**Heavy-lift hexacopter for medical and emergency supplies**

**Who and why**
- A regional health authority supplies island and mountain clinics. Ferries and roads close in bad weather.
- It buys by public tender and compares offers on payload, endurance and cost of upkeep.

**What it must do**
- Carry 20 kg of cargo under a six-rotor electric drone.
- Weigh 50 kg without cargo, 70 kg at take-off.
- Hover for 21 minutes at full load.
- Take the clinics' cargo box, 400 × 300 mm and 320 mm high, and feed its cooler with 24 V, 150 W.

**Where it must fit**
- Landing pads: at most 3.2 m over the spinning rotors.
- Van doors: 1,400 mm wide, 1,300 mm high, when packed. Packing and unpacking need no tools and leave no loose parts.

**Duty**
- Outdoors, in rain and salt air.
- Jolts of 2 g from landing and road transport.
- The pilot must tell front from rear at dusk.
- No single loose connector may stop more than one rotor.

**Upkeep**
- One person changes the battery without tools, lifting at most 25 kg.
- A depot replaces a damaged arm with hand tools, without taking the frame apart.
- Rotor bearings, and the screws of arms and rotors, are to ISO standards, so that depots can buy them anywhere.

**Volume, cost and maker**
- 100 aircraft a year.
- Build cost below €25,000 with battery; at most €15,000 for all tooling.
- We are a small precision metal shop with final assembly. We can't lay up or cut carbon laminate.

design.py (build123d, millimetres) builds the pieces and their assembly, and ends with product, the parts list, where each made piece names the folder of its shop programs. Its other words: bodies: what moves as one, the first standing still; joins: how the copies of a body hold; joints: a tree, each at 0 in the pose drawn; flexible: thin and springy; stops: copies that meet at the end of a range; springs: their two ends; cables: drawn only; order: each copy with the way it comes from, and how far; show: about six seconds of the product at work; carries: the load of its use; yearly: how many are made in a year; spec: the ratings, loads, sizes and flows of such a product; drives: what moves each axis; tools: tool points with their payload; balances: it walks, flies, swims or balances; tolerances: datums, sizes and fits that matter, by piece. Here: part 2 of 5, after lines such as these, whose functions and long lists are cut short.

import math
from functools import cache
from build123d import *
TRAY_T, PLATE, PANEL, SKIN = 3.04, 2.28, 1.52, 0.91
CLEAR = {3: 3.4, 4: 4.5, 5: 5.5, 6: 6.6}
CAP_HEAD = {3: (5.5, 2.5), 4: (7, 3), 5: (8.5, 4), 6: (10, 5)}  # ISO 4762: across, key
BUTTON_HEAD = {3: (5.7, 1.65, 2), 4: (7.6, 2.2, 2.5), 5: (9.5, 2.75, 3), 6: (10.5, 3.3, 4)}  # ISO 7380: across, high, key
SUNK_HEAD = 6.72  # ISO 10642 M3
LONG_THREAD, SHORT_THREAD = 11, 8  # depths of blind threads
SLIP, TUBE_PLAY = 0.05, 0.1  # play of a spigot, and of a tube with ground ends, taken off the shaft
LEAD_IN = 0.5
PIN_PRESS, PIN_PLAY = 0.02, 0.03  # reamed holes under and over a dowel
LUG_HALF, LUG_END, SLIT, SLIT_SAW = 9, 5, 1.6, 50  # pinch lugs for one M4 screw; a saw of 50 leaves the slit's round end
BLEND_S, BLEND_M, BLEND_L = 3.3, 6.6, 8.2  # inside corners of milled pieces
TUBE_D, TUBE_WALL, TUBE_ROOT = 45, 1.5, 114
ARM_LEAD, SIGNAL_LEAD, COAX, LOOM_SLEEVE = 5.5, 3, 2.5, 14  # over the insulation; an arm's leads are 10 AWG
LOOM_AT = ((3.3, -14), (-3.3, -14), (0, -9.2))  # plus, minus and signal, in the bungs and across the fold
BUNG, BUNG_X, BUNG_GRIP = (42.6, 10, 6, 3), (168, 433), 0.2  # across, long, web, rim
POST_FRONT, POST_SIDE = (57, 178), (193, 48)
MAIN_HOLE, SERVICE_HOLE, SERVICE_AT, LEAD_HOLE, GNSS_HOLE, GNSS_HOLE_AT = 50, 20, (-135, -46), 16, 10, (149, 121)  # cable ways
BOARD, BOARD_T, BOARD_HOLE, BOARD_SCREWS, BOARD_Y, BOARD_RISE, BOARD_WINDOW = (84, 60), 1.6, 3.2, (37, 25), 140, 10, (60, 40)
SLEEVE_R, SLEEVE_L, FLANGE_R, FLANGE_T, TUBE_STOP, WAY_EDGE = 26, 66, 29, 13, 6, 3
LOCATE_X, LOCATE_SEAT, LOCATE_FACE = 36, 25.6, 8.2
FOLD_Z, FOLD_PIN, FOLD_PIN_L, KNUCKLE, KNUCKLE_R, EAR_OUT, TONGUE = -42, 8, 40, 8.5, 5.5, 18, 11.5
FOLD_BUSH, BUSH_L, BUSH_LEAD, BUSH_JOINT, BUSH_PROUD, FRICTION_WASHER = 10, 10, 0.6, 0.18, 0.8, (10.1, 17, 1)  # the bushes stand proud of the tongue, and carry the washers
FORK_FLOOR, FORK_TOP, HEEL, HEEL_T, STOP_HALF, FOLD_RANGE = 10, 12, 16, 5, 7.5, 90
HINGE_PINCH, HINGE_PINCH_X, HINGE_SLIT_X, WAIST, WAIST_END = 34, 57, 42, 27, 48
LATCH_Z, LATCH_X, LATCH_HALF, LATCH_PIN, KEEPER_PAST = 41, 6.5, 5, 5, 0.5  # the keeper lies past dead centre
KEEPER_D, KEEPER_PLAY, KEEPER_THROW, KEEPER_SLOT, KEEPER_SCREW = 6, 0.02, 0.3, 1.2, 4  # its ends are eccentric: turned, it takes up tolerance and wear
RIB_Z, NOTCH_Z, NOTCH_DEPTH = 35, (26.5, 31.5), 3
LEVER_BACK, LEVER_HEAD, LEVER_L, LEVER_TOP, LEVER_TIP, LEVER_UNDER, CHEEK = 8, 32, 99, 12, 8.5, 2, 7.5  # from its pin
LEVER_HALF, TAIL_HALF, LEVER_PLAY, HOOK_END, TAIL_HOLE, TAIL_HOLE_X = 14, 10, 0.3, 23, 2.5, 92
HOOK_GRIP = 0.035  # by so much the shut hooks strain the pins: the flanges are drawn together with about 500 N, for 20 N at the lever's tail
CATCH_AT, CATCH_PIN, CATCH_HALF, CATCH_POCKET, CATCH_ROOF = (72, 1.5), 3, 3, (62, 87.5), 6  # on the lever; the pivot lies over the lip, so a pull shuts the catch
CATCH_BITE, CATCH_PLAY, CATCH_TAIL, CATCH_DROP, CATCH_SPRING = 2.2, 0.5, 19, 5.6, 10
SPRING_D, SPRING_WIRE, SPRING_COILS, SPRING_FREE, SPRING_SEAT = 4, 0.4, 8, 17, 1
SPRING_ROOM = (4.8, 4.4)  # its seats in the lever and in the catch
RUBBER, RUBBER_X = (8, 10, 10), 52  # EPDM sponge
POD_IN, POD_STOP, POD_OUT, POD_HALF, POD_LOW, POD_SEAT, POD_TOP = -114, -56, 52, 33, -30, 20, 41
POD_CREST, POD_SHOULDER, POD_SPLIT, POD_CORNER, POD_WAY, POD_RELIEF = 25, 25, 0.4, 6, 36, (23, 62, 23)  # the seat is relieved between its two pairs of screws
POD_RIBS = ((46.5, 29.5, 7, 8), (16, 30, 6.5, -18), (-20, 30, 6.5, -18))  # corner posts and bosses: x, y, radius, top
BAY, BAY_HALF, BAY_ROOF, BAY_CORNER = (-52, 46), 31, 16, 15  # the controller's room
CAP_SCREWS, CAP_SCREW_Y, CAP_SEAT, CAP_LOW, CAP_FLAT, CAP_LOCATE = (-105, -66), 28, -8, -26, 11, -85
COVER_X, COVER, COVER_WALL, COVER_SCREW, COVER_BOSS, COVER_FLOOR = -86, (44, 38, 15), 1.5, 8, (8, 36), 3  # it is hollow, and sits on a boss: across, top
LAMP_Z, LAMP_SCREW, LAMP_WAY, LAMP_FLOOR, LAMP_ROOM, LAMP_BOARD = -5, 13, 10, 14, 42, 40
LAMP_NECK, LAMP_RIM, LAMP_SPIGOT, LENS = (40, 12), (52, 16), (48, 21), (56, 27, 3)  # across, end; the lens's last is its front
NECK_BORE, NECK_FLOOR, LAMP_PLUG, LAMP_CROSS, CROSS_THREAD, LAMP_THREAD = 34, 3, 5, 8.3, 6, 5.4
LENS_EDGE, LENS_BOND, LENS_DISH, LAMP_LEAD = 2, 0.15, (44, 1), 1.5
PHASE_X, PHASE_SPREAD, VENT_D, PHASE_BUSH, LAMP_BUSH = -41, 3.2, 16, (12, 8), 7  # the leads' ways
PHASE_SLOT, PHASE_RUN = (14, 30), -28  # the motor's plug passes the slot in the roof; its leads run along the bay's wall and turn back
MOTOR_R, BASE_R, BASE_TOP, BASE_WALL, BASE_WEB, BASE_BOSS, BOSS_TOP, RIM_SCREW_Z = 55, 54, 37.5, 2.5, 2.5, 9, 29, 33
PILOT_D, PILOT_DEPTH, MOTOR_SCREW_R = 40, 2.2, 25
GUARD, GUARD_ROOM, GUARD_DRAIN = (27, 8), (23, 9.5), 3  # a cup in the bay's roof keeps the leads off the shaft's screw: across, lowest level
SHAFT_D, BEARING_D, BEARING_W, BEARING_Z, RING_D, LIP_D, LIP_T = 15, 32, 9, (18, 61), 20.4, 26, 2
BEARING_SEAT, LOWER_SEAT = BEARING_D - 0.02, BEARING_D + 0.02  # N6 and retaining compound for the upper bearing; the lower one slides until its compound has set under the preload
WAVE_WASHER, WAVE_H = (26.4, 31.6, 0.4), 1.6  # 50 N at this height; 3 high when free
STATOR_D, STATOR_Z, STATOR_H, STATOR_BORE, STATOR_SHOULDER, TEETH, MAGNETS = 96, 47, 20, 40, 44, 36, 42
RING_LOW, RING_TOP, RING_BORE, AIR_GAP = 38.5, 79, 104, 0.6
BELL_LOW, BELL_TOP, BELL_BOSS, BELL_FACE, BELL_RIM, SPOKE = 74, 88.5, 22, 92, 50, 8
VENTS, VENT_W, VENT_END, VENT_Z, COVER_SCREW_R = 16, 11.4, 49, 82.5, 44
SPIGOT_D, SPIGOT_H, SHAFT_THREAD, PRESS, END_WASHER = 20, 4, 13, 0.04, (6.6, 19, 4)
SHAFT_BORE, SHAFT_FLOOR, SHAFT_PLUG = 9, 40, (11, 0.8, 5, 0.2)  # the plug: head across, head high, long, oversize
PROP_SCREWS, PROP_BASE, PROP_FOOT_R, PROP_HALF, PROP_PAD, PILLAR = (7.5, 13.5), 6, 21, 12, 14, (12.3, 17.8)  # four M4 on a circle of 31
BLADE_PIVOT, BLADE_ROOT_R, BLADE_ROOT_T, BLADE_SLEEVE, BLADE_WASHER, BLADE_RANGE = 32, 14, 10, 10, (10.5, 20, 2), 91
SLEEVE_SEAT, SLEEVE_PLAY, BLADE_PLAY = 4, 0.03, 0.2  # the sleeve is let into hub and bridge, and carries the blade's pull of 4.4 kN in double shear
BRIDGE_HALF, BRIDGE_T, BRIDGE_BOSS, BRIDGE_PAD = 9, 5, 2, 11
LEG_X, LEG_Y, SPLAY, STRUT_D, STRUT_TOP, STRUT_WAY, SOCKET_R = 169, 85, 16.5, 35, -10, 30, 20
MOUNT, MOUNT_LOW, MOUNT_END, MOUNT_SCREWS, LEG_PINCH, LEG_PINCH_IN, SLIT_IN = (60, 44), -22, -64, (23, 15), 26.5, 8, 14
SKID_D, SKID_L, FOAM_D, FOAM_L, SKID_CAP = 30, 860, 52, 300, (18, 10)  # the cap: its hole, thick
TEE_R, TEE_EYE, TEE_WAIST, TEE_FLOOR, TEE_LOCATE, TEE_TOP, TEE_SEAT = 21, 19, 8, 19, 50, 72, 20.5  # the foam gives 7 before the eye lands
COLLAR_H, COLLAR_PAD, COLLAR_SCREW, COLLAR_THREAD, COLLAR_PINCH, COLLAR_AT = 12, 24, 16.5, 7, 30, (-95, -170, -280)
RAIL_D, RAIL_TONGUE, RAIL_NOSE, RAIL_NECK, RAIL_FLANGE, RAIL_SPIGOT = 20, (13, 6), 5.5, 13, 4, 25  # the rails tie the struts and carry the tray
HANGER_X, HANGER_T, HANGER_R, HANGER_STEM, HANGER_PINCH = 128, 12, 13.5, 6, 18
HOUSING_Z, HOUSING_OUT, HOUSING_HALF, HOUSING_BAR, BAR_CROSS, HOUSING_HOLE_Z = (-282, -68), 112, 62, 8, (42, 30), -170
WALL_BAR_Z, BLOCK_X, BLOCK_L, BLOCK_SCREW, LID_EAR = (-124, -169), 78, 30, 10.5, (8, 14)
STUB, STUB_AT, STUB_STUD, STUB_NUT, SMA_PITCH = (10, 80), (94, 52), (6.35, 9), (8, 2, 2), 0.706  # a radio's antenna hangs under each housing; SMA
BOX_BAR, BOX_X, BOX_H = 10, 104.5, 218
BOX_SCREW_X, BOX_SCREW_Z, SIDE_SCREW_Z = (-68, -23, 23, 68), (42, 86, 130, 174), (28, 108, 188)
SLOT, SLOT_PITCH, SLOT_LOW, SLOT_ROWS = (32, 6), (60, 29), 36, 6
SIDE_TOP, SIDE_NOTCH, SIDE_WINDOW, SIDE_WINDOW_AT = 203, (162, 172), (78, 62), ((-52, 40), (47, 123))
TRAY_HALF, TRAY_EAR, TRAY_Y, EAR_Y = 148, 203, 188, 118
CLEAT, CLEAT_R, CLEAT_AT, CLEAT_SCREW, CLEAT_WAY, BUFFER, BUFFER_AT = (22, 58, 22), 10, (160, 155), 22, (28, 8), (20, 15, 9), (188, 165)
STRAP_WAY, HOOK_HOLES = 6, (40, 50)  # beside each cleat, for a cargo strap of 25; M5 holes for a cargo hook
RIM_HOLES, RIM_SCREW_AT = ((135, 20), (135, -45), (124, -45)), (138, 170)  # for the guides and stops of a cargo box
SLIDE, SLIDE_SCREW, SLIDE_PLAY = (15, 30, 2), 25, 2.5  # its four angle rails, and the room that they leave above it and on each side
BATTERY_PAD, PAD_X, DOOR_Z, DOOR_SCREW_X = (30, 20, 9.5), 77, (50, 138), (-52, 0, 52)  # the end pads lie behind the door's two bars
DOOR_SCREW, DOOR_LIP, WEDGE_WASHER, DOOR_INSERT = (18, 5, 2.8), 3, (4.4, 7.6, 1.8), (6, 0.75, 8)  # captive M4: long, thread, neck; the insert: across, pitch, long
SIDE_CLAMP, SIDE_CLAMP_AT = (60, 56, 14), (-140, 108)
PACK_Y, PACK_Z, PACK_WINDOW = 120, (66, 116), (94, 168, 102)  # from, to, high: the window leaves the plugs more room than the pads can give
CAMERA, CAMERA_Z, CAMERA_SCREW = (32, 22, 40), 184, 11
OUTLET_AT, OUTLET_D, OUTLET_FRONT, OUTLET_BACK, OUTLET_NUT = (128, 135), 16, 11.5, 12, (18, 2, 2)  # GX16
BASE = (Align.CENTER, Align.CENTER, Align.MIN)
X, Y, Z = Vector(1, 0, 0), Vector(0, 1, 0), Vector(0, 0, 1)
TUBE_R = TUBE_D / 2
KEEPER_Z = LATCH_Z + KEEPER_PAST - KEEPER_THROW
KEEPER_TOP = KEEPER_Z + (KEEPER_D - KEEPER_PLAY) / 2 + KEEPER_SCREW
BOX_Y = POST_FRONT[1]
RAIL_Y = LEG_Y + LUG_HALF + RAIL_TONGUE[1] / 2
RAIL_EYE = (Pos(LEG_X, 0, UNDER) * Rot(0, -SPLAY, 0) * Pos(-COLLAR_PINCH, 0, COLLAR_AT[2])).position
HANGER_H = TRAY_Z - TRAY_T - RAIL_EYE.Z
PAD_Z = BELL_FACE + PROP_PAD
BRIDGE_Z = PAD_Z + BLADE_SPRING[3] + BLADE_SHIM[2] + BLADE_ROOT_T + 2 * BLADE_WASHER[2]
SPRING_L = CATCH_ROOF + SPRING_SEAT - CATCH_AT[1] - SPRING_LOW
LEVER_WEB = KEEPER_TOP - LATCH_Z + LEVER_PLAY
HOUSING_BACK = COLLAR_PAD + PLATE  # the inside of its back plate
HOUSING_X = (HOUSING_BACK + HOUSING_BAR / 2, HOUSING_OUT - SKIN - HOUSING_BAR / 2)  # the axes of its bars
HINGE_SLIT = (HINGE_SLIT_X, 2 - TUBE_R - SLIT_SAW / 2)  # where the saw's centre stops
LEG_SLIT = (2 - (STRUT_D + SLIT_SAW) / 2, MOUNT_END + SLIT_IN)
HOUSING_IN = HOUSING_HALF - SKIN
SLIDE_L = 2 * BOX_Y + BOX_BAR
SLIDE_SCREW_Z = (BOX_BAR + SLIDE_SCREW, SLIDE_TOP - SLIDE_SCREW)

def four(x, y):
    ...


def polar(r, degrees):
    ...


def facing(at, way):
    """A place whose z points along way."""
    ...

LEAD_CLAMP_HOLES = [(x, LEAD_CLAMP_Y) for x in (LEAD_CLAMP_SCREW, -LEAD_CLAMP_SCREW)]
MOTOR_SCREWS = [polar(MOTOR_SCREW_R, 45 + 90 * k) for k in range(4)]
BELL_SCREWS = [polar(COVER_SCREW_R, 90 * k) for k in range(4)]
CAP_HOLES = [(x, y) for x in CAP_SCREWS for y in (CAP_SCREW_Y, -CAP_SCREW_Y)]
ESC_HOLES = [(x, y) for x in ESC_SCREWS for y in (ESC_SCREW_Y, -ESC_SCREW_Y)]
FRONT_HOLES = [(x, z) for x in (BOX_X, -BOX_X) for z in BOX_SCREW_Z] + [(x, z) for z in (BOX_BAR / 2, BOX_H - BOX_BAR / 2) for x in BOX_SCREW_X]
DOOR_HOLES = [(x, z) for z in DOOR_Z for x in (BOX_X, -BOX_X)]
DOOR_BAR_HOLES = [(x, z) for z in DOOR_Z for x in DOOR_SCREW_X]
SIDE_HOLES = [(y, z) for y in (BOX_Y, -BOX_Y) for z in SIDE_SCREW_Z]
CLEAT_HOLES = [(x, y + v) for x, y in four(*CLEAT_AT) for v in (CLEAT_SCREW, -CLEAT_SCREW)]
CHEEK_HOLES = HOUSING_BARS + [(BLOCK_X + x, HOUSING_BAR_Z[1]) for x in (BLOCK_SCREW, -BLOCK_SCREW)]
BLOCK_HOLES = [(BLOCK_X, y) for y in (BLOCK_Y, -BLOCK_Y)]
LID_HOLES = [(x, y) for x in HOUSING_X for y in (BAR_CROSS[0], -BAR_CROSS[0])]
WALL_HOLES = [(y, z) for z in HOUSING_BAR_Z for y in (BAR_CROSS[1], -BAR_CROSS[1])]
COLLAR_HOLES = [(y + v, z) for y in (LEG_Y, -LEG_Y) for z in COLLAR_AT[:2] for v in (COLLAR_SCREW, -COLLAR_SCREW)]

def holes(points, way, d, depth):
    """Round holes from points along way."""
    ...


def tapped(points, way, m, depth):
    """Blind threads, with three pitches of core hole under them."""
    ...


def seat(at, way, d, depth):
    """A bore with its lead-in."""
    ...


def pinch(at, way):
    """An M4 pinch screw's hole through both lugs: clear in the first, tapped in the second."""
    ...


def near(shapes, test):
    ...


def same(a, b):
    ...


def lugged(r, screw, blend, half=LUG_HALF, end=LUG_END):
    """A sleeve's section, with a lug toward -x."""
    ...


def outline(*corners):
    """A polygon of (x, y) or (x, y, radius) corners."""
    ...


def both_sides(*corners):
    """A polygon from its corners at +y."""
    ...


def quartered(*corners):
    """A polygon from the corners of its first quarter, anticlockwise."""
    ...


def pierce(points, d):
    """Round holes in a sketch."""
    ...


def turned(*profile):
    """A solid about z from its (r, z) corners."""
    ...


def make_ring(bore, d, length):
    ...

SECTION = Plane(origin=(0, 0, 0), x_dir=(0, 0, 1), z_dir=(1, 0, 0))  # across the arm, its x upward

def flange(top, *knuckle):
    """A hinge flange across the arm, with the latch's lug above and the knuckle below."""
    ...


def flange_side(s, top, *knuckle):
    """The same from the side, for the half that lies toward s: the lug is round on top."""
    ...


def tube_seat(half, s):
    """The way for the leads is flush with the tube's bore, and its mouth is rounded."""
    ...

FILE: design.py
@cache
def make_outer_hinge():
    low, heel = FOLD_Z - KNUCKLE, FOLD_Z - HEEL
    with BuildPart() as half:
        with BuildSketch(SECTION.offset(-KNUCKLE)):
            add(flange(KEEPER_TOP, (low, TONGUE), (heel, STOP_HALF)))
        extrude(amount=FLANGE_T + KNUCKLE)
        with BuildSketch(Plane.XZ):
            add(flange_side(1, KEEPER_TOP, (FLANGE_T, FOLD_Z), (HEEL_T, heel), (0, heel), (0, low)))
        extrude(amount=2 * FLANGE_R, both=True, mode=Mode.INTERSECT)
        with BuildPart() as sleeve:
            with BuildSketch(SECTION.offset(FLANGE_T)):
                add(lugged(SLEEVE_R, HINGE_PINCH, BLEND_L))
                add(lugged(SLEEVE_R, RIB_Z, BLEND_L, half=LATCH_HALF, end=0), rotation=180)
            extrude(amount=SLEEVE_L - FLANGE_T)
            with BuildSketch(Plane.XZ):  # rib and lug are waisted behind the flange
                for s in (1, -1):
                    add(outline((FLANGE_T, s * WAIST, BLEND_M), (WAIST_END, s * WAIST, BLEND_M), (WAIST_END, s * 2 * WAIST), (FLANGE_T, s * 2 * WAIST)))
            extrude(amount=SLEEVE_R, both=True, mode=Mode.SUBTRACT)
            with Locations((SLEEVE_L, 0, sum(NOTCH_Z) / 2)):
                Box(2 * NOTCH_DEPTH, 2 * SLEEVE_R, NOTCH_Z[1] - NOTCH_Z[0], mode=Mode.SUBTRACT)  # the catch snaps in here
        tube_seat(half, 1)
        with BuildSketch(Plane.XZ):
            with Locations((HINGE_SLIT[0] + SLEEVE_L / 2, HINGE_SLIT[1])):
                SlotCenterToCenter(SLEEVE_L, SLIT_SAW)
        extrude(amount=SLIT / 2, both=True, mode=Mode.SUBTRACT)
        pinch((HINGE_PINCH_X, 0, -HINGE_PINCH), -Y)
        holes([(0, -TONGUE, FOLD_Z)], Y, FOLD_BUSH, 2 * TONGUE)  # H7, for two wrapped bushes 8 x 10
        holes([(LATCH_X, -LATCH_HALF, KEEPER_Z)], Y, KEEPER_D, 2 * LATCH_HALF)
        holes([(LATCH_X, 0, KEEPER_Z)], Z, 3, KEEPER_TOP - KEEPER_Z)
    return half.part


@cache
def make_keeper_pin():
    """Its middle turns in the outer half's lug, where a set screw locks it; the hooks draw on its eccentric ends."""
    with BuildPart() as pin:
        Cylinder((KEEPER_D - KEEPER_PLAY) / 2, 2 * LATCH_HALF)
        with Locations((KEEPER_THROW, 0, 0)):
            Cylinder(LATCH_PIN / 2, 2 * LEVER_HALF)
        with Locations((0, 0, LEVER_HALF)):
            Box(2 * KEEPER_D, KEEPER_SLOT, 2 * KEEPER_SLOT, mode=Mode.SUBTRACT)  # for a screwdriver
    return pin.part


@cache
def make_lead_bung():
    """Grips an arm's leads and seals the tube; it is slit to each hole with a knife, and set in silicone."""
    d, length, web, rim = BUNG
    with BuildPart() as bung:
        add(turned((0, 0), (d / 2, 0), (d / 2, length, 1.5), (d / 2 - rim, length, 0.5), (d / 2 - rim, web, 0.5), (0, web)))
        for (y, z), lead in zip(LOOM_AT, (ARM_LEAD, ARM_LEAD, SIGNAL_LEAD)):
            holes([(z, y, 0)], Z, lead - BUNG_GRIP, length)
    return bung.part


@cache
def make_latch_lever():
    flank, roof = 2 * LATCH_X + LATCH_PIN / 2 - HOOK_GRIP, KEEPER_PAST + LATCH_PIN / 2
    boss, play = CATCH_AT[0], LATCH_HALF + LEVER_PLAY
    with BuildPart() as lever:
        with BuildSketch(Plane.XZ):
            add(outline((-LEVER_BACK, LEVER_TOP, 1.5), (-LEVER_BACK, -CHEEK, 7), (LEVER_BACK, -CHEEK, 7), (LEVER_BACK, roof, 2.45), (flank, roof, 2.45), (flank, -CHEEK, 1),
                        (HOOK_END, -CHEEK, 2), (LEVER_HEAD, LEVER_UNDER, BLEND_S), (boss - 9, LEVER_UNDER, BLEND_S), (boss - 3, -3.5, 3), (boss + 3, -3.5, 3),
                        (boss + 9, LEVER_UNDER, BLEND_S), (LEVER_L, LEVER_UNDER, 1.5), (LEVER_L, LEVER_TIP, 3), (LEVER_HEAD + 3, LEVER_TOP - 1, BLEND_S), (LEVER_HEAD, LEVER_TOP)))
        extrude(amount=LEVER_HALF, both=True)
        with BuildSketch():
            add(both_sides((-LEVER_BACK, LEVER_HALF, 2), (LEVER_HEAD - 6, LEVER_HALF, 4), (LEVER_HEAD + 2, TAIL_HALF, BLEND_M), (LEVER_L, TAIL_HALF, 6)))
        extrude(amount=2 * LEVER_TOP, both=True, mode=Mode.INTERSECT)
        with BuildSketch(Plane.XY.offset(LEVER_WEB)):
            add(both_sides((-2 * LEVER_BACK, play), (HOOK_END + 2, play, BLEND_S)))
        extrude(amount=-2 * LEVER_TOP, mode=Mode.SUBTRACT)
        with BuildSketch(Plane.XY.offset(CATCH_ROOF)):
            add(both_sides((CATCH_POCKET[0], CATCH_HALF + 0.2, 2.5), (CATCH_POCKET[1], CATCH_HALF + 0.2, 2.5)))
        extrude(amount=-2 * LEVER_TOP, mode=Mode.SUBTRACT)
        holes([(boss + CATCH_SPRING, 0, CATCH_ROOF)], Z, SPRING_ROOM[0], SPRING_SEAT)
        holes([(2 * LATCH_X, 0, 0)], Z, TAIL_HOLE, LEVER_TOP)  # a key reaches the keeper's screw with the lever shut
        holes([(TAIL_HOLE_X, 0, 0)], Z, TAIL_HOLE, LEVER_TOP)  # for a tag
        holes([(0, -LEVER_HALF, 0)], Y, LATCH_PIN + PIN_PLAY, 2 * LEVER_HALF)
        holes([(boss, -TAIL_HALF, CATCH_AT[1])], Y, CATCH_PIN - PIN_PRESS, 2 * TAIL_HALF)
    return lever.part


@cache
def make_safety_catch():
    """Its hook snaps under the sleeve's lip; its tail is squeezed toward the lever to free it."""
    lip = SLEEVE_L + LATCH_X - CATCH_AT[0]
    hook, roof = NOTCH_Z[1] - CATCH_PLAY - LATCH_Z - CATCH_AT[1], CATCH_ROOF - CATCH_AT[1]
    with BuildPart() as catch:
        with BuildSketch(Plane.XZ):
            add(outline((-7, roof), (-7, -1), (lip + 0.3, -5.5), (lip + 0.3, hook), (lip - CATCH_BITE, hook), (lip - CATCH_BITE, hook - 0.8), (lip + 1, hook - 4.4),
                        (lip + 5.5, hook - 4.4, 1.5), (lip + 6.5, -CATCH_DROP - 3.5, 2.5), (CATCH_TAIL, -CATCH_DROP - 3.5, 1.5), (CATCH_TAIL, -CATCH_DROP), (4, -CATCH_DROP, 2.5),
                        (4, roof - 1, 3.5), (-4, roof - 0.4), (-4.5, roof)))
            pierce([(lip + 0.3, hook + 1.3)], 2.6)  # clears the lip's corner
        extrude(amount=CATCH_HALF, both=True)
        holes([(0, -CATCH_HALF, 0)], Y, CATCH_PIN + 0.1, 2 * CATCH_HALF)
        holes([(CATCH_SPRING, 0, -CATCH_DROP)], -Z, SPRING_ROOM[1], SPRING_SEAT)
    return catch.part


def make_catch_spring():
    return make_ring(SPRING_D - 2 * SPRING_WIRE, SPRING_D, SPRING_L)


@cache
def make_latch_rubber():
    with BuildPart() as block:
        with BuildSketch():
            RectangleRounded(*RUBBER[:2], 1)
        extrude(amount=RUBBER[2])
    return block.part


# ================================================================ motor pod
@cache
def make_pod_housing():
    plan = both_sides((POD_IN, POD_HALF, 3), (POD_OUT, POD_HALF, POD_CORNER))
    with BuildPart() as pod:
        with BuildSketch(Plane.XY.offset(POD_LOW)):
            add(plan)
        extrude(amount=POD_SEAT - POD_LOW)
        for x, y, r, top in POD_RIBS:
            with BuildSketch(Plane.XY.offset(POD_LOW)) as ribs:
                add(plan)
                with Locations((x, y), (x, -y)):
                    Circle(r)
                fillet(near(ribs.vertices(), lambda v: same(math.hypot(v.X - x, abs(v.Y) - y), r) and (same(abs(v.Y), POD_HALF) or same(v.X, POD_OUT))), BLEND_L)
            extrude(amount=top - POD_LOW)
        with BuildSketch(Plane.XY.offset(POD_SEAT)):
            add(both_sides((POD_IN, POD_HALF, 3), (0, POD_HALF)))
            Circle(MOTOR_R + 1.5, mode=Mode.SUBTRACT)
        extrude(amount=POD_SHOULDER - POD_SEAT)
        with BuildSketch(Plane.XY.offset(POD_SHOULDER)):
            with Locations((COVER_X, 0)):
                SlotCenterToCenter(2 * COVER_SCREW, COVER_BOSS[0], rotation=90)
        extrude(amount=COVER_BOSS[1] - POD_SHOULDER)
        with Locations((POD_STOP, 0, POD_SPLIT)):
            Box(-POD_IN, 2 * POD_HALF, -2 * POD_LOW, align=(Align.MAX, Align.CENTER, Align.MAX), mode=Mode.SUBTRACT)
        holes([(POD_IN, 0, 0)], X, TUBE_D, POD_STOP - POD_IN)
        with BuildSketch(Plane.XY.offset(POD_LOW)):
            add(both_sides((BAY[0], BAY_HALF, BAY_CORNER), (BAY[1], BAY_HALF, BAY_CORNER)))
        extrude(amount=BAY_ROOF - POD_LOW, mode=Mode.SUBTRACT)
        with BuildSketch(Plane.YZ.offset(POD_STOP)):
            with Locations((0, -3)):
                RectangleRounded(POD_WAY - 8, POD_WAY - 6, 9)
        extrude(amount=BAY[0] - POD_STOP + 1, mode=Mode.SUBTRACT)
        with BuildSketch():
            with Locations((sum(CAP_SCREWS) / 2, 0)):
                RectangleRounded(*POD_RELIEF[:2], BLEND_M)
        extrude(amount=POD_RELIEF[2], mode=Mode.SUBTRACT)
        with Locations((0, 0, GUARD[1])):
            Cylinder(GUARD[0] / 2, BAY_ROOF - GUARD[1], align=BASE)
        seat((0, 0, POD_SEAT), -Z, PILOT_D, PILOT_DEPTH)
        holes([(0, 0, GUARD_ROOM[1])], Z, GUARD_ROOM[0], POD_SEAT - GUARD_ROOM[1])
        holes([(0, 0, GUARD[1])], Z, GUARD_DRAIN, GUARD_ROOM[1] - GUARD[1])
        roof = POD_SEAT - BAY_ROOF
        with BuildSketch(Plane.XY.offset(BAY_ROOF)):
            with Locations((PHASE_X, 0)):
                RectangleRounded(*PHASE_SLOT, BLEND_S)
        extrude(amount=roof, mode=Mode.SUBTRACT)
        holes([(x, y, BAY_ROOF) for x, y in MOTOR_SCREWS], Z, CLEAR[4], roof)
        tapped([(x, y, POD_SPLIT) for x, y in CAP_HOLES], Z, 5, 12)
        tapped([(x, y, POD_LOW) for x, y in ESC_HOLES], Z, 3, SHORT_THREAD)
        tapped([(COVER_X, y, COVER_BOSS[1]) for y in (COVER_SCREW, -COVER_SCREW)], -Z, 3, SHORT_THREAD)
        holes([(POD_OUT, 0, LAMP_Z)], -X, LAMP_WAY, POD_OUT - BAY[1])
        holes([(POD_OUT, y, LAMP_Z) for y in (LAMP_SCREW, -LAMP_SCREW)], -X, 3, POD_OUT - BAY[1])
    return pod.part


@cache
def make_pod_cap():
    with BuildPart() as cap:
        with BuildSketch(SECTION.offset(POD_IN)):
            add(both_sides((-POD_SPLIT, POD_HALF), (CAP_SEAT - 2, POD_HALF, 3), (CAP_LOW, CAP_FLAT, 8)))
            Circle(TUBE_R, mode=Mode.SUBTRACT)
        extrude(amount=POD_STOP - POD_IN - 0.5)
        with BuildSketch(Plane.XY.offset(CAP_SEAT)):
            with Locations(*[(x, y + math.copysign(5, y)) for x, y in CAP_HOLES]):
                SlotCenterToCenter(10, 10, rotation=90)
        extrude(amount=CAP_LOW, mode=Mode.SUBTRACT)
        holes([(x, y, 0) for x, y in CAP_HOLES], -Z, CLEAR[5], -CAP_SEAT)
        holes([(CAP_LOCATE, 0, 0)], -Z, 4, -CAP_LOW)
    return cap.part


@cache
def make_pod_cover():
    """The stepped crest over the tube's clamp."""
    screws = [(COVER_X, y, COVER_BOSS[1]) for y in (COVER_SCREW, -COVER_SCREW)]
    with BuildPart() as cover:
        for wall, mode in ((0, Mode.ADD), (COVER_WALL, Mode.SUBTRACT)):
            with BuildSketch(Plane.XY.offset(POD_SHOULDER)):
                add(both_sides((POD_IN + wall, POD_CREST - wall, 3 - wall), (-POD_CREST, POD_CREST - wall)))
                Circle(MOTOR_R + 1.5 + wall, mode=Mode.SUBTRACT)
            extrude(amount=POD_TOP - wall - POD_SHOULDER, mode=mode)
            with Locations((COVER_X, 0, POD_TOP - wall)):
                add(make_case(COVER[0] - 2 * wall, COVER[1] - 2 * wall, COVER[2], 3), mode=mode)
        with Locations(*screws):
            Cylinder(4.5, POD_TOP + COVER[2] - COVER_BOSS[1], align=BASE)
        holes(screws, Z, CLEAR[3], COVER_FLOOR)
        holes([Vector(p) + Z * COVER_FLOOR for p in screws], Z, 6.2, POD_TOP)
    return cover.part


LAMP_BACK = (((NECK_BORE - SLIP) / 2 - LEAD_IN, LAMP_PLUG), ((NECK_BORE - SLIP) / 2, LAMP_PLUG + LEAD_IN), ((NECK_BORE - SLIP) / 2, LAMP_NECK[1]), (LAMP_RIM[0] / 2, LAMP_NECK[1]))
LAMP_FRONT = ((LAMP_RIM[0] / 2, LAMP_RIM[1]), (LAMP_SPIGOT[0] / 2 - LENS_BOND, LAMP_RIM[1]), (LAMP_SPIGOT[0] / 2 - LENS_BOND, LAMP_SPIGOT[1] - LEAD_IN),
              (LAMP_SPIGOT[0] / 2 - LENS_BOND - LEAD_IN, LAMP_SPIGOT[1]))


@cache
def make_lamp_neck():
    """Stays on the pod; the lamp plugs into it and is held by two cross screws."""
    with BuildPart() as neck:
        add(make_ring(LAMP_WAY, *LAMP_NECK))
        seat((0, 0, LAMP_NECK[1]), -Z, NECK_BORE, LAMP_NECK[1] - NECK_FLOOR)
        holes([(0, y, 0) for y in (LAMP_SCREW, -LAMP_SCREW)], Z, CLEAR[3], NECK_FLOOR)
        holes([(0, -LAMP_NECK[0] / 2, LAMP_CROSS)], Y, CLEAR[3], LAMP_NECK[0])
    return neck.part


@cache
def make_lamp_body():
    with BuildPart() as body:
        add(turned((LAMP_WAY / 2, LAMP_PLUG), *LAMP_BACK, *LAMP_FRONT, (LAMP_ROOM / 2, LAMP_SPIGOT[1]), (LAMP_ROOM / 2, LAMP_FLOOR), (LAMP_WAY / 2, LAMP_FLOOR)))
        for s in (1, -1):
            tapped([(s * LAMP_SCREW, 0, LAMP_FLOOR)], -Z, 3, LAMP_THREAD)
            tapped([(0, s * NECK_BORE / 2, LAMP_CROSS)], Y * -s, 3, CROSS_THREAD)
    return body.part


@cache
def make_lens():
    d, end, front = LENS
    dish, floor = LENS_DISH[0] / 2, end - LENS_DISH[1]
    return turned((LAMP_SPIGOT[0] / 2, LAMP_RIM[1]), (d / 2, LAMP_RIM[1]), (d / 2, end - LENS_EDGE), (d / 2 - LENS_EDGE, end), (dish, end), (dish - LENS_DISH[1], floor), (0, floor),
                  (0, end - front), (LAMP_SPIGOT[0] / 2, end - front))


@cache
def make_lamp_board():
    with BuildPart() as board:
        with BuildSketch():
            Circle(LAMP_BOARD / 2)
            pierce([(0, LAMP_SCREW), (0, -LAMP_SCREW)], BOARD_HOLE)
        extrude(amount=BOARD_T)
    return board.part


# ================================================================ rotor drive
LIP_Z = BEARING_Z[1] + BEARING_W
CARRIER_LOW = POD_SEAT - PILOT_DEPTH + 0.2
CARRIER_BORE = ((LOWER_SEAT / 2 + LEAD_IN, CARRIER_LOW), (LOWER_SEAT / 2, CARRIER_LOW + LEAD_IN), (LOWER_SEAT / 2, BEARING_Z[1] - 1), (BEARING_SEAT / 2, BEARING_Z[1] - LEAD_IN),
                (BEARING_SEAT / 2, LIP_Z), (LIP_D / 2, LIP_Z), (LIP_D / 2, LIP_Z + LIP_T))
CARRIER_FOOT = (((PILOT_D - SLIP) / 2 - LEAD_IN, CARRIER_LOW), ((PILOT_D - SLIP) / 2, CARRIER_LOW + LEAD_IN), ((PILOT_D - SLIP) / 2, POD_SEAT), (BASE_R - 2, POD_SEAT),
                (BASE_R, POD_SEAT + 2), (BASE_R, BASE_TOP))
CARRIER_NECK = ((STATOR_BORE / 2 - 1, LIP_Z + LIP_T), ((STATOR_BORE - SLIP) / 2, LIP_Z - 2), ((STATOR_BORE - SLIP) / 2, STATOR_Z), (STATOR_SHOULDER / 2, STATOR_Z),
                (STATOR_SHOULDER / 2, BASE_TOP))
BELL_UNDER = ((SPIGOT_D / 2, LIP_Z), (SPIGOT_D / 2, BELL_LOW), ((RING_BORE - SLIP) / 2 - LEAD_IN, BELL_LOW), ((RING_BORE - SLIP) / 2, BELL_LOW + LEAD_IN),
              ((RING_BORE - SLIP) / 2, RING_TOP), (MOTOR_R, RING_TOP), (MOTOR_R, BELL_TOP))
SHAFT_LOW = BEARING_Z[0] + 1  # short of the lower ring's face, so that the washer clamps the rings
SHAFT_PROFILE = ((SHAFT_D / 2 - LEAD_IN, SHAFT_LOW), (SHAFT_D / 2, SHAFT_LOW + 1), (SHAFT_D / 2, LIP_Z), ((SHAFT_D + PRESS) / 2, LIP_Z + 1), ((SHAFT_D + PRESS) / 2, BELL_FACE),
                 ((SPIGOT_D - SLIP) / 2, BELL_FACE), ((SPIGOT_D - SLIP) / 2, BELL_FACE + SPIGOT_H - LEAD_IN), ((SPIGOT_D - SLIP) / 2 - LEAD_IN, BELL_FACE + SPIGOT_H))
SPACER_L = BEARING_Z[1] - BEARING_Z[0] - BEARING_W
OUTER_SPACER_L = SPACER_L - WAVE_H
INNER_SPACER, OUTER_SPACER = (SHAFT_D + 0.1, 19), (BEARING_D - 3.5, BEARING_D - 0.1)


@cache
def make_stator_carrier():
    with BuildPart() as carrier:
        add(turned(*CARRIER_FOOT, *CARRIER_NECK[::-1], *CARRIER_BORE[::-1]))
        with BuildSketch(Plane.XY.offset(POD_SEAT + BASE_WEB)):
            Circle(BASE_R - BASE_WALL)
            Circle(STATOR_SHOULDER / 2, mode=Mode.SUBTRACT)
        extrude(amount=BASE_TOP - POD_SEAT - BASE_WEB, mode=Mode.SUBTRACT)
        with BuildSketch(Plane.XY.offset(POD_SEAT)) as bosses:
            Circle(STATOR_SHOULDER / 2)
            with Locations(*MOTOR_SCREWS):
                Circle(BASE_BOSS / 2)
            fillet(near(bosses.vertices(), lambda v: same(math.hypot(v.X, v.Y), STATOR_SHOULDER / 2) and not same(v.Y, 0)), BLEND_M)
            Circle(PILOT_D / 2, mode=Mode.SUBTRACT)
        extrude(amount=BOSS_TOP - POD_SEAT)
        holes([(*polar(PHASE_X, 45 * k), POD_SEAT) for k in range(8)], Z, VENT_D, BASE_WEB)
        holes([(x, y, POD_SEAT) for x, y in MOTOR_SCREWS], Z, 4, BOSS_TOP - POD_SEAT)
        holes([(BASE_R, 0, RIM_SCREW_Z)], -X, 3, 2 * BASE_WALL)  # a screw plugs it
    return carrier.part


@cache
def make_rotor_bell():
    """With shaft and magnet ring it is balanced to G6.3, by epoxy putty inside the rim of its windows."""
    with BuildPart() as bell:
        add(turned((SHAFT_D / 2, LIP_Z), *BELL_UNDER, (BELL_BOSS, BELL_TOP), (BELL_BOSS, BELL_FACE), (SHAFT_D / 2 + LEAD_IN, BELL_FACE), (SHAFT_D / 2, BELL_FACE - LEAD_IN)))
        with BuildSketch(Plane.XY.offset(BELL_LOW)) as windows:
            Circle(BELL_RIM)
            Circle(BELL_BOSS + 1, mode=Mode.SUBTRACT)
            for angle in (0, 90):
                Rectangle(2 * MOTOR_R, SPOKE, rotation=angle, mode=Mode.SUBTRACT)
            fillet(windows.vertices(), BLEND_M)
        extrude(amount=BELL_TOP - BELL_LOW, mode=Mode.SUBTRACT)
        with BuildSketch(Plane.XY.offset(VENT_Z)):
            with PolarLocations(VENT_END + VENT_W / 2, VENTS, start_angle=180 / VENTS):
                SlotCenterToCenter(VENT_W, VENT_W)
        extrude(amount=BELL_TOP - VENT_Z, mode=Mode.SUBTRACT)
        tapped([(x, y, BELL_TOP) for x, y in BELL_SCREWS], -Z, 3, SHORT_THREAD)
        tapped([(x, y, BELL_FACE) for x, y in four(*PROP_SCREWS)], -Z, 4, 12)
    return bell.part


@cache
def make_bell_cover():
    with BuildPart() as cover:
        with BuildSketch():
            Circle(MOTOR_R)
            Circle(BELL_BOSS + 0.2, mode=Mode.SUBTRACT)
        extrude(amount=PLATE)
        with Locations(*[(x, y, PLATE) for x, y in BELL_SCREWS]):
            CounterSinkHole(CLEAR[3] / 2, SUNK_HEAD / 2, counter_sink_angle=90)
    return cover.part


@cache
def make_rotor_shaft():
    with BuildPart() as shaft:
        add(turned((0, SHAFT_LOW), *SHAFT_PROFILE, (0, BELL_FACE + SPIGOT_H)))
        tapped([(0, 0, SHAFT_LOW)], Z, 6, SHAFT_THREAD)
        holes([(0, 0, SHAFT_FLOOR)], Z, SHAFT_BORE, BELL_FACE + SPIGOT_H - SHAFT_FLOOR)
    return shaft.part


def make_shaft_washer():
    return make_ring(*END_WASHER)


def make_inner_spacer():
    return make_ring(*INNER_SPACER, SPACER_L)


def make_outer_spacer():
    return make_ring(*OUTER_SPACER, OUTER_SPACER_L)


SLEEVE_RING = (6.2, BLADE_SLEEVE - SLEEVE_PLAY, BRIDGE_Z - PAD_Z + 2 * SLEEVE_SEAT)  # the screw clamps only the sleeve


def make_blade_sleeve():
    return make_ring(*SLEEVE_RING)

@cache
def make_propeller_hub():
    with BuildPart() as hub:
        with BuildSketch() as plan:
            Circle(PROP_FOOT_R)
            SlotCenterToCenter(2 * BLADE_PIVOT, 2 * PROP_HALF)
            fillet(near(plan.vertices(), lambda v: same(math.hypot(v.X, v.Y), PROP_FOOT_R) and abs(v.Y) > 1), BLEND_M)
        extrude(amount=PROP_BASE)
        for s in (1, -1):
            with BuildSketch():
                add(both_sides((s * PILLAR[0], PROP_HALF, 2), (s * (BLADE_PIVOT + PROP_HALF), PROP_HALF, PROP_HALF - 0.01)))
            extrude(amount=PROP_PAD)
            with BuildSketch():
                add(both_sides((s * PILLAR[0], PROP_HALF - 2, 2), (s * PILLAR[1], PROP_HALF - 2, 2)))
            extrude(amount=BRIDGE_Z - BELL_FACE - 0.3)  # stops the folded blade
        seat((0, 0, 0), Z, SPIGOT_D, PROP_BASE)
        holes([(x, y, 0) for x, y in four(*PROP_SCREWS)], Z, CLEAR[4], PROP_BASE)
        for x in (BLADE_PIVOT, -BLADE_PIVOT):
            holes([(x, 0, 0)], Z, 6, PROP_PAD)
            seat((x, 0, PROP_PAD), -Z, BLADE_SLEEVE, SLEEVE_SEAT)
    return hub.part


@cache
def make_blade_bridge():
    with BuildPart() as bridge:
        with BuildSketch() as plan:
            Rectangle(2 * BLADE_PIVOT, 2 * BRIDGE_HALF)
            with Locations((BLADE_PIVOT, 0), (-BLADE_PIVOT, 0)):
                Circle(BRIDGE_PAD)
            fillet(near(plan.vertices(), lambda v: same(abs(v.Y), BRIDGE_HALF)), BLEND_M)
            SlotOverall(2 * (BLADE_PIVOT - BRIDGE_PAD), 8.4, mode=Mode.SUBTRACT)
        extrude(amount=BRIDGE_T)
        for x in (BLADE_PIVOT, -BLADE_PIVOT):
            with Locations((x, 0)):
                Cylinder(BRIDGE_HALF, BRIDGE_T + BRIDGE_BOSS, align=BASE)
            holes([(x, 0, 0)], Z, CLEAR[6], BRIDGE_T + BRIDGE_BOSS)
            seat((x, 0, 0), Z, BLADE_SLEEVE, SLEEVE_SEAT)
    return bridge.part


# ================================================================ landing gear
MOUNT_FACE = Plane(Rot(0, SPLAY, 0))  # lies on the hub's underside


@cache
def make_leg_socket():
    with BuildPart() as socket:
        with BuildSketch(Plane.XY.offset(MOUNT_LOW)):
            RectangleRounded(MOUNT[0] + 3, MOUNT[1], 5)
        extrude(amount=-2 * MOUNT_LOW)
        split(bisect_by=MOUNT_FACE, keep=Keep.BOTTOM)
        with BuildSketch(Plane.XY.offset(MOUNT_END)):
            add(lugged(SOCKET_R, LEG_PINCH, BLEND_M))
        extrude(amount=MOUNT_LOW - MOUNT_END)
        seat((0, 0, MOUNT_END), Z, STRUT_D, STRUT_TOP - MOUNT_END)
        holes([(0, 0, STRUT_TOP)], Z, STRUT_WAY, -2 * STRUT_TOP)
        with BuildSketch(Plane.XZ):
            with Locations((LEG_SLIT[0], LEG_SLIT[1] - SLIT_SAW / 2)):
                SlotCenterToCenter(SLIT_SAW, SLIT_SAW, rotation=90)
        extrude(amount=SLIT / 2, both=True, mode=Mode.SUBTRACT)
        pinch((-LEG_PINCH, 0, MOUNT_END + LEG_PINCH_IN), -Y)
        tapped([MOUNT_FACE.from_local_coords((x, y, 0)) for x, y in four(*MOUNT_SCREWS)], -MOUNT_FACE.z_dir, 5, 10)
    return socket.part


TEE_PROFILE = ((TEE_R, -TEE_EYE), (TEE_R, TEE_TOP - 1), (TEE_R - 1, TEE_TOP))


@cache
def make_skid_tee():
    with BuildPart() as tee:
        add(turned((0, -TEE_EYE), *TEE_PROFILE, (0, TEE_TOP)))
        with BuildSketch(Plane.XZ):  # the eye round the skid
            Circle(TEE_EYE)
            side = [(TEE_EYE, 0), (TEE_EYE, TEE_WAIST, BLEND_L), (2 * TEE_R, TEE_WAIST + TEE_R), (2 * TEE_R, TEE_TOP)]
            add(outline(*side, *[(-c[0], *c[1:]) for c in side[::-1]]))
        extrude(amount=2 * TEE_R, both=True, mode=Mode.INTERSECT)
        seat((0, 0, TEE_TOP), -Z, STRUT_D, TEE_TOP - TEE_FLOOR)
        holes([(0, -TEE_R, 0)], Y, SKID_D, 2 * TEE_R)
        for side in (1, -1):
            holes([(0, side * TEE_SEAT, TEE_LOCATE)], Y * side, LOCATE_FACE, 1)
        holes([(0, -TEE_R, TEE_LOCATE)], Y, 4, 2 * TEE_R)
        holes([(0, 0, 0)], -X, 4, TEE_EYE)
    return tee.part


def make_skid_sleeve():
    return make_ring(SKID_D, FOAM_D, FOAM_L)


def make_skid_cap():
    return make_ring(SKID_CAP[0], FOAM_D, SKID_CAP[1])


@cache
def make_strut_collar():
    """A pad toward +x carries a side housing; on a strut's lowest collar, the lug toward -x takes a rail's end."""
    with BuildPart() as ring:
        with BuildSketch():
            add(lugged(SOCKET_R, COLLAR_PINCH, BLEND_M))
            add(both_sides((0, SOCKET_R), (COLLAR_PAD, SOCKET_R, 1.5)))
        extrude(amount=COLLAR_H / 2, both=True)
        seat((0, 0, COLLAR_H / 2), -Z, STRUT_D, COLLAR_H)
        Box(2 * COLLAR_PINCH, SLIT, COLLAR_H, align=(Align.MAX, Align.CENTER, Align.CENTER), mode=Mode.SUBTRACT)
        pinch((-COLLAR_PINCH, 0, 0), -Y)
        tapped([(COLLAR_PAD, y, 0) for y in (COLLAR_SCREW, -COLLAR_SCREW)], -X, 3, COLLAR_THREAD)
    return ring.part


RAIL_BORE = RAIL_D - 2 * TUBE_WALL
RAIL_END_PROFILE = ((RAIL_TONGUE[0] / 2, -RAIL_NOSE), (RAIL_TONGUE[0] / 2, RAIL_NECK), (RAIL_D / 2, RAIL_NECK), (RAIL_D / 2, RAIL_NECK + RAIL_FLANGE),
                    (RAIL_BORE / 2 - SLIP, RAIL_NECK + RAIL_FLANGE), (RAIL_BORE / 2 - SLIP, RAIL_NECK + RAIL_FLANGE + RAIL_SPIGOT - 1),
                    (RAIL_BORE / 2 - SLIP - 1, RAIL_NECK + RAIL_FLANGE + RAIL_SPIGOT))
RAIL_L = 2 * (RAIL_EYE.X - RAIL_NECK - RAIL_FLANGE)


@cache
def make_rail_end():
    with BuildPart() as end:
        add(turned((0, -RAIL_NOSE), *RAIL_END_PROFILE, (0, RAIL_END_PROFILE[-1][1])))
        with Locations(*[(0, s * RAIL_TONGUE[1], -RAIL_NOSE) for s in (1, -1)]):
            Box(RAIL_D, RAIL_TONGUE[1], RAIL_NOSE + RAIL_NECK, align=BASE, mode=Mode.SUBTRACT)
        holes([(0, -RAIL_D / 2, 0)], Y, CLEAR[4], RAIL_D)
    return end.part


@cache
def make_rail_clamp():
    """The rail runs along z; the stem, toward +y, stands under the tray."""
    with BuildPart() as clamp:
        with BuildSketch() as plan:
            add(lugged(HANGER_R, HANGER_PINCH, BLEND_S))
            with Locations((HANGER_R - HANGER_STEM, 0)):
                Rectangle(2 * HANGER_STEM, HANGER_H, align=(Align.CENTER, Align.MIN))
            fillet(near(plan.vertices(), lambda v: same(v.X, HANGER_R - 2 * HANGER_STEM) and v.Y < HANGER_H - 1), BLEND_S)
        extrude(amount=HANGER_T / 2, both=True)
        seat((0, 0, HANGER_T / 2), -Z, RAIL_D, HANGER_T)
        Box(2 * HANGER_PINCH, SLIT, HANGER_T, align=(Align.MAX, Align.CENTER, Align.CENTER), mode=Mode.SUBTRACT)
        pinch((-HANGER_PINCH, 0, 0), Y)
        tapped([(HANGER_R - HANGER_STEM, HANGER_H, 0)], -Y, 4, LONG_THREAD)
    return clamp.part


# ================================================================ side housings
@cache
def make_housing_bar():
    with BuildPart() as bar:
        Box(HOUSING_BAR, 2 * HOUSING_IN, HOUSING_BAR)
        for s in (1, -1):
            tapped([(0, s * HOUSING_IN, 0)], Y * -s, 3, SHORT_THREAD)
            holes([(0, s * BAR_CROSS[0], -HOUSING_BAR / 2)], Z, 3, HOUSING_BAR)
            holes([(-HOUSING_BAR / 2, s * BAR_CROSS[1], 0)], X, 3, HOUSING_BAR)
    return bar.part


@cache
def make_housing_block():
    """Ties the middle of a cheek's top edge to the lid."""
    with BuildPart() as block:
        Box(BLOCK_L, HOUSING_BAR, HOUSING_BAR)
        holes([(x, -HOUSING_BAR / 2, 0) for x in (BLOCK_SCREW, -BLOCK_SCREW)], Y, 3, HOUSING_BAR)
        holes([(0, 0, -HOUSING_BAR / 2)], Z, 3, HOUSING_BAR)
    return block.part


@cache
def make_housing_cheek():
    middle = sum(HOUSING_X) / 2
    with BuildPart() as cheek:
        with BuildSketch():
            add(outline((HOUSING_BACK, HOUSING_Z[0], 2), (HOUSING_OUT, HOUSING_Z[0], 2), (HOUSING_OUT, HOUSING_Z[1], 2), (HOUSING_BACK, HOUSING_Z[1], 2)))
            pierce(CHEEK_HOLES, CLEAR[3])
            for down, high in ((28, 9), (62, 22), (102, 9), (136, 22), (176, 9)):
                with Locations(*[(middle + x, HOUSING_Z[1] - down) for x in (19, -19)]):
                    RectangleRounded(26, high, 2, mode=Mode.SUBTRACT)
        extrude(amount=SKIN)
    return cheek.part


@cache
def make_housing_lid():
    """The pierced top, with an ear at its rear corner; the same plate is the floor."""
    with BuildPart() as lid:
        with BuildSketch():
            ear, root = HOUSING_OUT + LID_EAR[0], HOUSING_IN - LID_EAR[1]
            add(outline((HOUSING_BACK, -HOUSING_IN, 1), (HOUSING_OUT, -HOUSING_IN, 1), (HOUSING_OUT, root - LID_EAR[0], 5), (ear, root, 5), (ear, HOUSING_IN, 5), (HOUSING_BACK, HOUSING_IN, 1)))
            pierce(LID_HOLES + BLOCK_HOLES, CLEAR[3])
            pierce([STUB_AT], STUB_STUD[0] + 0.25)
            for x, y, length, width, angle in ((88, 24, 40, 14, 35), (52, 36, 26, 15, 20), (70, 6, 12, 7, 0), (46, 12, 14, 8, 0), (74, 47, 12, 7, 0)):
                for s in (1, -1):
                    with Locations((x, s * y)):
                        SlotOverall(length, width, rotation=-s * angle, mode=Mode.SUBTRACT)
        extrude(amount=SKIN)
    return lid.part


@cache
def make_housing_wall():
    low, top = HOUSING_Z[0] + SKIN, HOUSING_Z[1] - SKIN
    with BuildPart() as wall:
        with BuildSketch():
            add(outline((-HOUSING_IN, low, 1), (HOUSING_IN, low, 1), (HOUSING_IN, top, 1), (-HOUSING_IN, top, 1)))
            pierce(WALL_HOLES, CLEAR[3])
            with Locations((0, sum(HOUSING_Z) / 2)):
                with GridLocations(56, SLOT_PITCH[1], 2, SLOT_ROWS):
                    SlotOverall(40, 10, mode=Mode.SUBTRACT)
        extrude(amount=SKIN)
    return wall.part


@cache
def make_housing_back():
    """Its four ears are screwed to the collars of both struts."""
    ear, reach = COLLAR_H / 2, LEG_Y + SOCKET_R + 1
    side = [(HOUSING_HALF, HOUSING_Z[0], 2)]
    for z in COLLAR_AT[1::-1]:
        side += [(HOUSING_HALF, z - ear, 2), (reach, z - ear, 3), (reach, z + ear, 3), (HOUSING_HALF, z + ear, 2)]
    side += [(HOUSING_HALF, HOUSING_Z[1], 2)]
    with BuildPart() as back:
        with BuildSketch():
            add(outline(*side, *[(-y, z, r) for y, z, r in side[::-1]]))
            pierce(WALL_HOLES + COLLAR_HOLES, CLEAR[3])
            pierce([(0, HOUSING_HOLE_Z)], SERVICE_HOLE)
            with Locations((0, HOUSING_HOLE_Z + 52), (0, HOUSING_HOLE_Z - 60)):
                RectangleRounded(84, 48, 8, mode=Mode.SUBTRACT)
        extrude(amount=PLATE)
    return back.part


# ================================================================ battery box and tray
UPRIGHT_L = BOX_H - 2 * BOX_BAR


def upright(cross_z, d):
    """A corner post of the box, with tapped holes of d for the end panel."""
    with BuildPart() as bar:
        Box(BOX_BAR, BOX_BAR, UPRIGHT_L)
        for s in (1, -1):
            tapped([(0, 0, s * UPRIGHT_L / 2)], Z * -s, 3, LONG_THREAD)
        holes([(0, -BOX_BAR / 2, z - BOX_H / 2) for z in cross_z], Y, d, BOX_BAR)
        holes([(-BOX_BAR / 2, 0, z - BOX_H / 2) for z in SIDE_SCREW_Z + SLIDE_SCREW_Z], X, 3, BOX_BAR)
    return bar.part


@cache
def make_box_upright():
    return upright(BOX_SCREW_Z, 3)


@cache
def make_door_post():
    return upright(DOOR_Z, DOOR_INSERT[0])


@cache
def make_door_bar():
    """Takes the battery's push from the pads to the door's screws. Each screw is run through a tapped lip, and then stays captive in the room behind it."""
    with BuildPart() as bar:
        Box(2 * BOX_X + BOX_BAR, BOX_BAR, BOX_BAR, align=BASE)
        holes([(x, 0, 0) for x in DOOR_SCREW_X], Z, 3, BOX_BAR)
        for d, depth in ((4, BOX_BAR), (CLEAR[4], BOX_BAR - DOOR_LIP)):
            holes([(x, 0, 0) for x in (BOX_X, -BOX_X)], Z, d, depth)
    return bar.part


@cache
def make_box_bar():
    with BuildPart() as bar:
        Box(2 * BOX_X + BOX_BAR, BOX_BAR, BOX_BAR)
        holes([(x, -BOX_BAR / 2, 0) for x in BOX_SCREW_X], Y, 3, BOX_BAR)
        holes([(x, 0, -BOX_BAR / 2) for x in (POST_FRONT[0], -POST_FRONT[0])], Z, CLEAR[4], BOX_BAR)
        with Locations((BOX_X, 0, BOX_BAR / 2), (-BOX_X, 0, BOX_BAR / 2)):
            CounterSinkHole(CLEAR[3] / 2, SUNK_HEAD / 2, counter_sink_angle=90)
    return bar.part


@cache
def make_battery_rail():
    """An angle along y. The lower two lie on the box's sills and carry the battery; the upper two hold it down."""
    wide, high, wall = SLIDE
    with BuildPart() as rail:
        with BuildSketch(Plane.XZ):
            add(outline((0, 0), (wide, 0), (wide, wall), (wall, wall), (wall, high), (0, high)))
        extrude(amount=SLIDE_L / 2, both=True)
        with Locations(*[facing((wall, y, SLIDE_SCREW), X) for y in (BOX_Y, -BOX_Y)]):
            CounterSinkHole(CLEAR[3] / 2, SUNK_HEAD / 2, wall, counter_sink_angle=90)
    return rail.part


def end_panel(screws, rows):
    """The box's front or back; rows: how many slots its middle column has."""
    with BuildSketch() as panel:
        RectangleRounded(2 * (BOX_X + PANEL) + BOX_BAR, BOX_H, 2, align=(Align.CENTER, Align.MIN))
        pierce(screws, CLEAR[3])
        with Locations(*[(i * SLOT_PITCH[0], SLOT_LOW + j * SLOT_PITCH[1]) for i in (-1, 0, 1) for j in range(SLOT_ROWS if i else rows)]):
            SlotOverall(*SLOT, mode=Mode.SUBTRACT)
    return panel.sketch


@cache
def make_box_front():
    with BuildPart() as front:
        with BuildSketch():
            add(end_panel(FRONT_HOLES, SLOT_ROWS - 2))
            pierce([(x, CAMERA_Z) for x in (CAMERA_SCREW, -CAMERA_SCREW)], CLEAR[3])
            pierce([(0, CAMERA_Z)], GNSS_HOLE)
        extrude(amount=PANEL)
    return front.part


@cache
def make_battery_door():
    with BuildPart() as door:
        with BuildSketch():
            add(end_panel(DOOR_BAR_HOLES, SLOT_ROWS))
            pierce(DOOR_HOLES, CLEAR[4])
        extrude(amount=SKIN)
    return door.part


@cache
def make_box_side():
    half, (notch, floor) = BOX_Y + BOX_BAR / 2, SIDE_NOTCH
    with BuildPart() as side:
        with BuildSketch():
            corners = [(half, 0, 1), (half, SIDE_TOP, 2), (notch + 4, SIDE_TOP, 2), (notch, floor, 6)]
            add(outline(*corners, *[(-y, z, r) for y, z, r in corners[::-1]]))
            pierce(SIDE_HOLES + [(SIDE_CLAMP_AT[0] + y, SIDE_CLAMP_AT[1]) for y, _ in LEAD_CLAMP_HOLES], CLEAR[3])
            with Locations((sum(PACK_WINDOW[:2]) / 2, sum(PACK_Z) / 2)):
                RectangleRounded(PACK_WINDOW[1] - PACK_WINDOW[0], PACK_WINDOW[2], 5, mode=Mode.SUBTRACT)  # passes the battery's plugs
            with Locations(*[(y, z) for y in SIDE_WINDOW_AT[0] for z in SIDE_WINDOW_AT[1]]):
                RectangleRounded(*SIDE_WINDOW, 10, mode=Mode.SUBTRACT)
        extrude(amount=PANEL)
    return side.part


HANGER_HOLES = four(HANGER_X, RAIL_Y + HANGER_R - HANGER_STEM)


@cache
def make_tray():
    with BuildPart() as tray:
        with BuildSketch():
            add(quartered((TRAY_HALF, EAR_Y, 8), (TRAY_EAR, EAR_Y + 14, 8), (TRAY_EAR, TRAY_Y, 6)))
            pierce(four(BOX_X, BOX_Y), CLEAR[3])
            pierce(HANGER_HOLES + CLEAT_HOLES + four(*RIM_SCREW_AT) + [(s * x, y) for x, y in RIM_HOLES for s in (1, -1)], CLEAR[4])
            pierce(four(*HOOK_HOLES), CLEAR[5])
            pierce(four(*BUFFER_AT), 3)
            pierce([OUTLET_AT], OUTLET_D + 0.2)
            with Locations(*four(*CLEAT_AT)):
                RectangleRounded(CLEAT[0] + 2 * STRAP_WAY, CLEAT_WAY[0], 2, mode=Mode.SUBTRACT)
            with GridLocations(88, 100, 2, 3):
                RectangleRounded(70, 60, 10, mode=Mode.SUBTRACT)
            with Locations(*four(44, 156)):
                RectangleRounded(70, 28, 10, mode=Mode.SUBTRACT)
        extrude(amount=-TRAY_T)
    return tray.part


@cache
def make_strap_cleat():
    """It bridges a window of the tray; a cargo strap is looped over its round back, and hangs straight down through the window."""
    w, length, h = CLEAT
    with BuildPart() as cleat:
        with BuildSketch(Plane.XZ):
            add(outline((-w / 2, 0), (w / 2, 0), (w / 2, h, CLEAT_R), (-w / 2, h, CLEAT_R)))
        extrude(amount=length / 2, both=True)
        Box(w, CLEAT_WAY[0], CLEAT_WAY[1], align=BASE, mode=Mode.SUBTRACT)
        tapped([(0, y, 0) for y in (CLEAT_SCREW, -CLEAT_SCREW)], Z, 4, LONG_THREAD)
    return cleat.part


# ================================================================ bought parts
def socket_screw(m, length, head, key):
    with BuildPart() as screw:
        add(turned((0, -length), (0.39 * m, -length), (m / 2, 0.12 * m - length), (m / 2, 0), *head, (0, head[-1][1])))
        with BuildSketch(Plane.XY.offset(head[-1][1])):
            RegularPolygon(key / 2, 6, major_radius=False)
        extrude(amount=-0.55 * head[-1][1], mode=Mode.SUBTRACT)
    return screw.part


@cache
def make_cap_screw(m, length):
    d, key = CAP_HEAD[m]
    return socket_screw(m, length, ((d / 2, 0), (d / 2, 0.9 * m), (0.45 * d, m)), key)


@cache
def make_button_screw(m, length):
    d, h, key = BUTTON_HEAD[m]
    return socket_screw(m, length, ((d / 2, 0), (d / 2, 0.2 * h), (0.4 * d, 0.6 * h), (0.21 * d + 0.1, h)), key)


@cache
def make_sunk_screw(length):
    with BuildPart() as screw:
        add(turned((0, -length), (1.5, -length), (1.5, 1.5 - SUNK_HEAD / 2), (SUNK_HEAD / 2, 0), (0, 0)))
        with BuildSketch():
            RegularPolygon(1, 6, major_radius=False)
        extrude(amount=-1.1, mode=Mode.SUBTRACT)
    return screw.part


@cache
def make_set_screw(m, length):
    with BuildPart() as screw:
        add(turned((0, -length), (0.39 * m, -length), (m / 2, 0.12 * m - length), (m / 2, 0), (0, 0)))
        with BuildSketch():
            RegularPolygon(m / 4, 6, major_radius=False)
        extrude(amount=-m / 2, mode=Mode.SUBTRACT)
    return screw.part


@cache
def make_thumb_screw(m, length):
    """DIN 464."""
    return turned((0, -length), (m / 2, -length), (m / 2, 0), (m, 0), (m, 5 * m / 3), (2 * m, 5 * m / 3), (2 * m, 2.5 * m), (0, 2.5 * m))


@cache
def make_disc_spring(bore, d, thick, high):
    return turned((d / 2, 0), (d / 2, thick), (bore / 2, high), (bore / 2, high - thick))


@cache
def make_wave_washer():
    bore, d, thick = WAVE_WASHER

    def edge(r):
        return Edge.make_spline([(*polar(r, a), (WAVE_H - thick) * (1 + math.cos(math.radians(3 * a))) / 2) for a in range(0, 360, 10)], periodic=True)

    with BuildPart() as washer:
        extrude(Face.make_surface_from_curves(edge(bore / 2), edge(d / 2)), amount=thick, dir=Z)
    return washer.part


@cache
def make_o_ring(bore, cord):
    with BuildPart() as ring:
        Torus((bore + cord) / 2, cord / 2)
    return ring.part


@cache
def make_nut(m, flats, hexagon, h):
    with BuildPart() as nut:
        with BuildSketch():
            RegularPolygon(flats / 2, 6, major_radius=False)
        extrude(amount=hexagon)
        Cylinder(0.45 * flats, h, align=BASE)
        Cylinder(m / 2, h, align=BASE, mode=Mode.SUBTRACT)
    return nut.part


@cache
def make_insert():
    return turned((1.5, -4), (2, -4), (2, 0), (1.5, 0))


@cache
def make_dowel(d, length):
    return turned((0, 0), (0.4 * d, 0), (d / 2, 0.1 * d), (d / 2, length - 0.1 * d), (0.4 * d, length), (0, length))


@cache
def make_fold_pin():
    """ISO 7379, 8 x 40."""
    length, r = FOLD_PIN_L, FOLD_PIN / 2 - 0.015
    with BuildPart() as pin:
        add(turned((0, -11), (2.4, -11), (3, -10.4), (3, -2.6), (2.3, -2.6), (2.3, 0), (r, 0), (r, length), (6.5, length), (6.5, length + 5), (6, length + 5.5), (0, length + 5.5)))
        with BuildSketch(Plane.XY.offset(length + 5.5)):
            RegularPolygon(2, 6, major_radius=False)
        extrude(amount=-3.3, mode=Mode.SUBTRACT)
    return pin.part


@cache
def make_fold_bush():
    """Sold oversize; it takes its size from the knuckle's bore."""
    with BuildPart() as bush:
        Cylinder(FOLD_BUSH / 2, BUSH_L, align=BASE)
        chamfer(bush.edges().filter_by(GeomType.CIRCLE), BUSH_LEAD, BUSH_LEAD * math.tan(math.radians(20)), reference=bush.faces().filter_by(GeomType.CYLINDER)[0])
        Cylinder(FOLD_PIN / 2, 3 * BUSH_L, mode=Mode.SUBTRACT)
        chamfer(bush.edges().filter_by(GeomType.CIRCLE).filter_by(lambda e: same(e.radius, FOLD_PIN / 2)), 0.2)
        with Locations((0, -FOLD_BUSH / 2, 0)):
            Box(BUSH_JOINT, FOLD_BUSH, 3 * BUSH_L, mode=Mode.SUBTRACT)
    return bush.part


@cache
def make_grommet(hole, bore, panel):
    rim = hole / 2 + (2 if hole <= LEAD_HOLE else 2.5)
    return turned((bore / 2, -2), (rim, -2, 0.8), (rim, 0), (hole / 2, 0), (hole / 2, panel), (rim, panel), (rim, panel + 2, 0.8), (bore / 2, panel + 2))
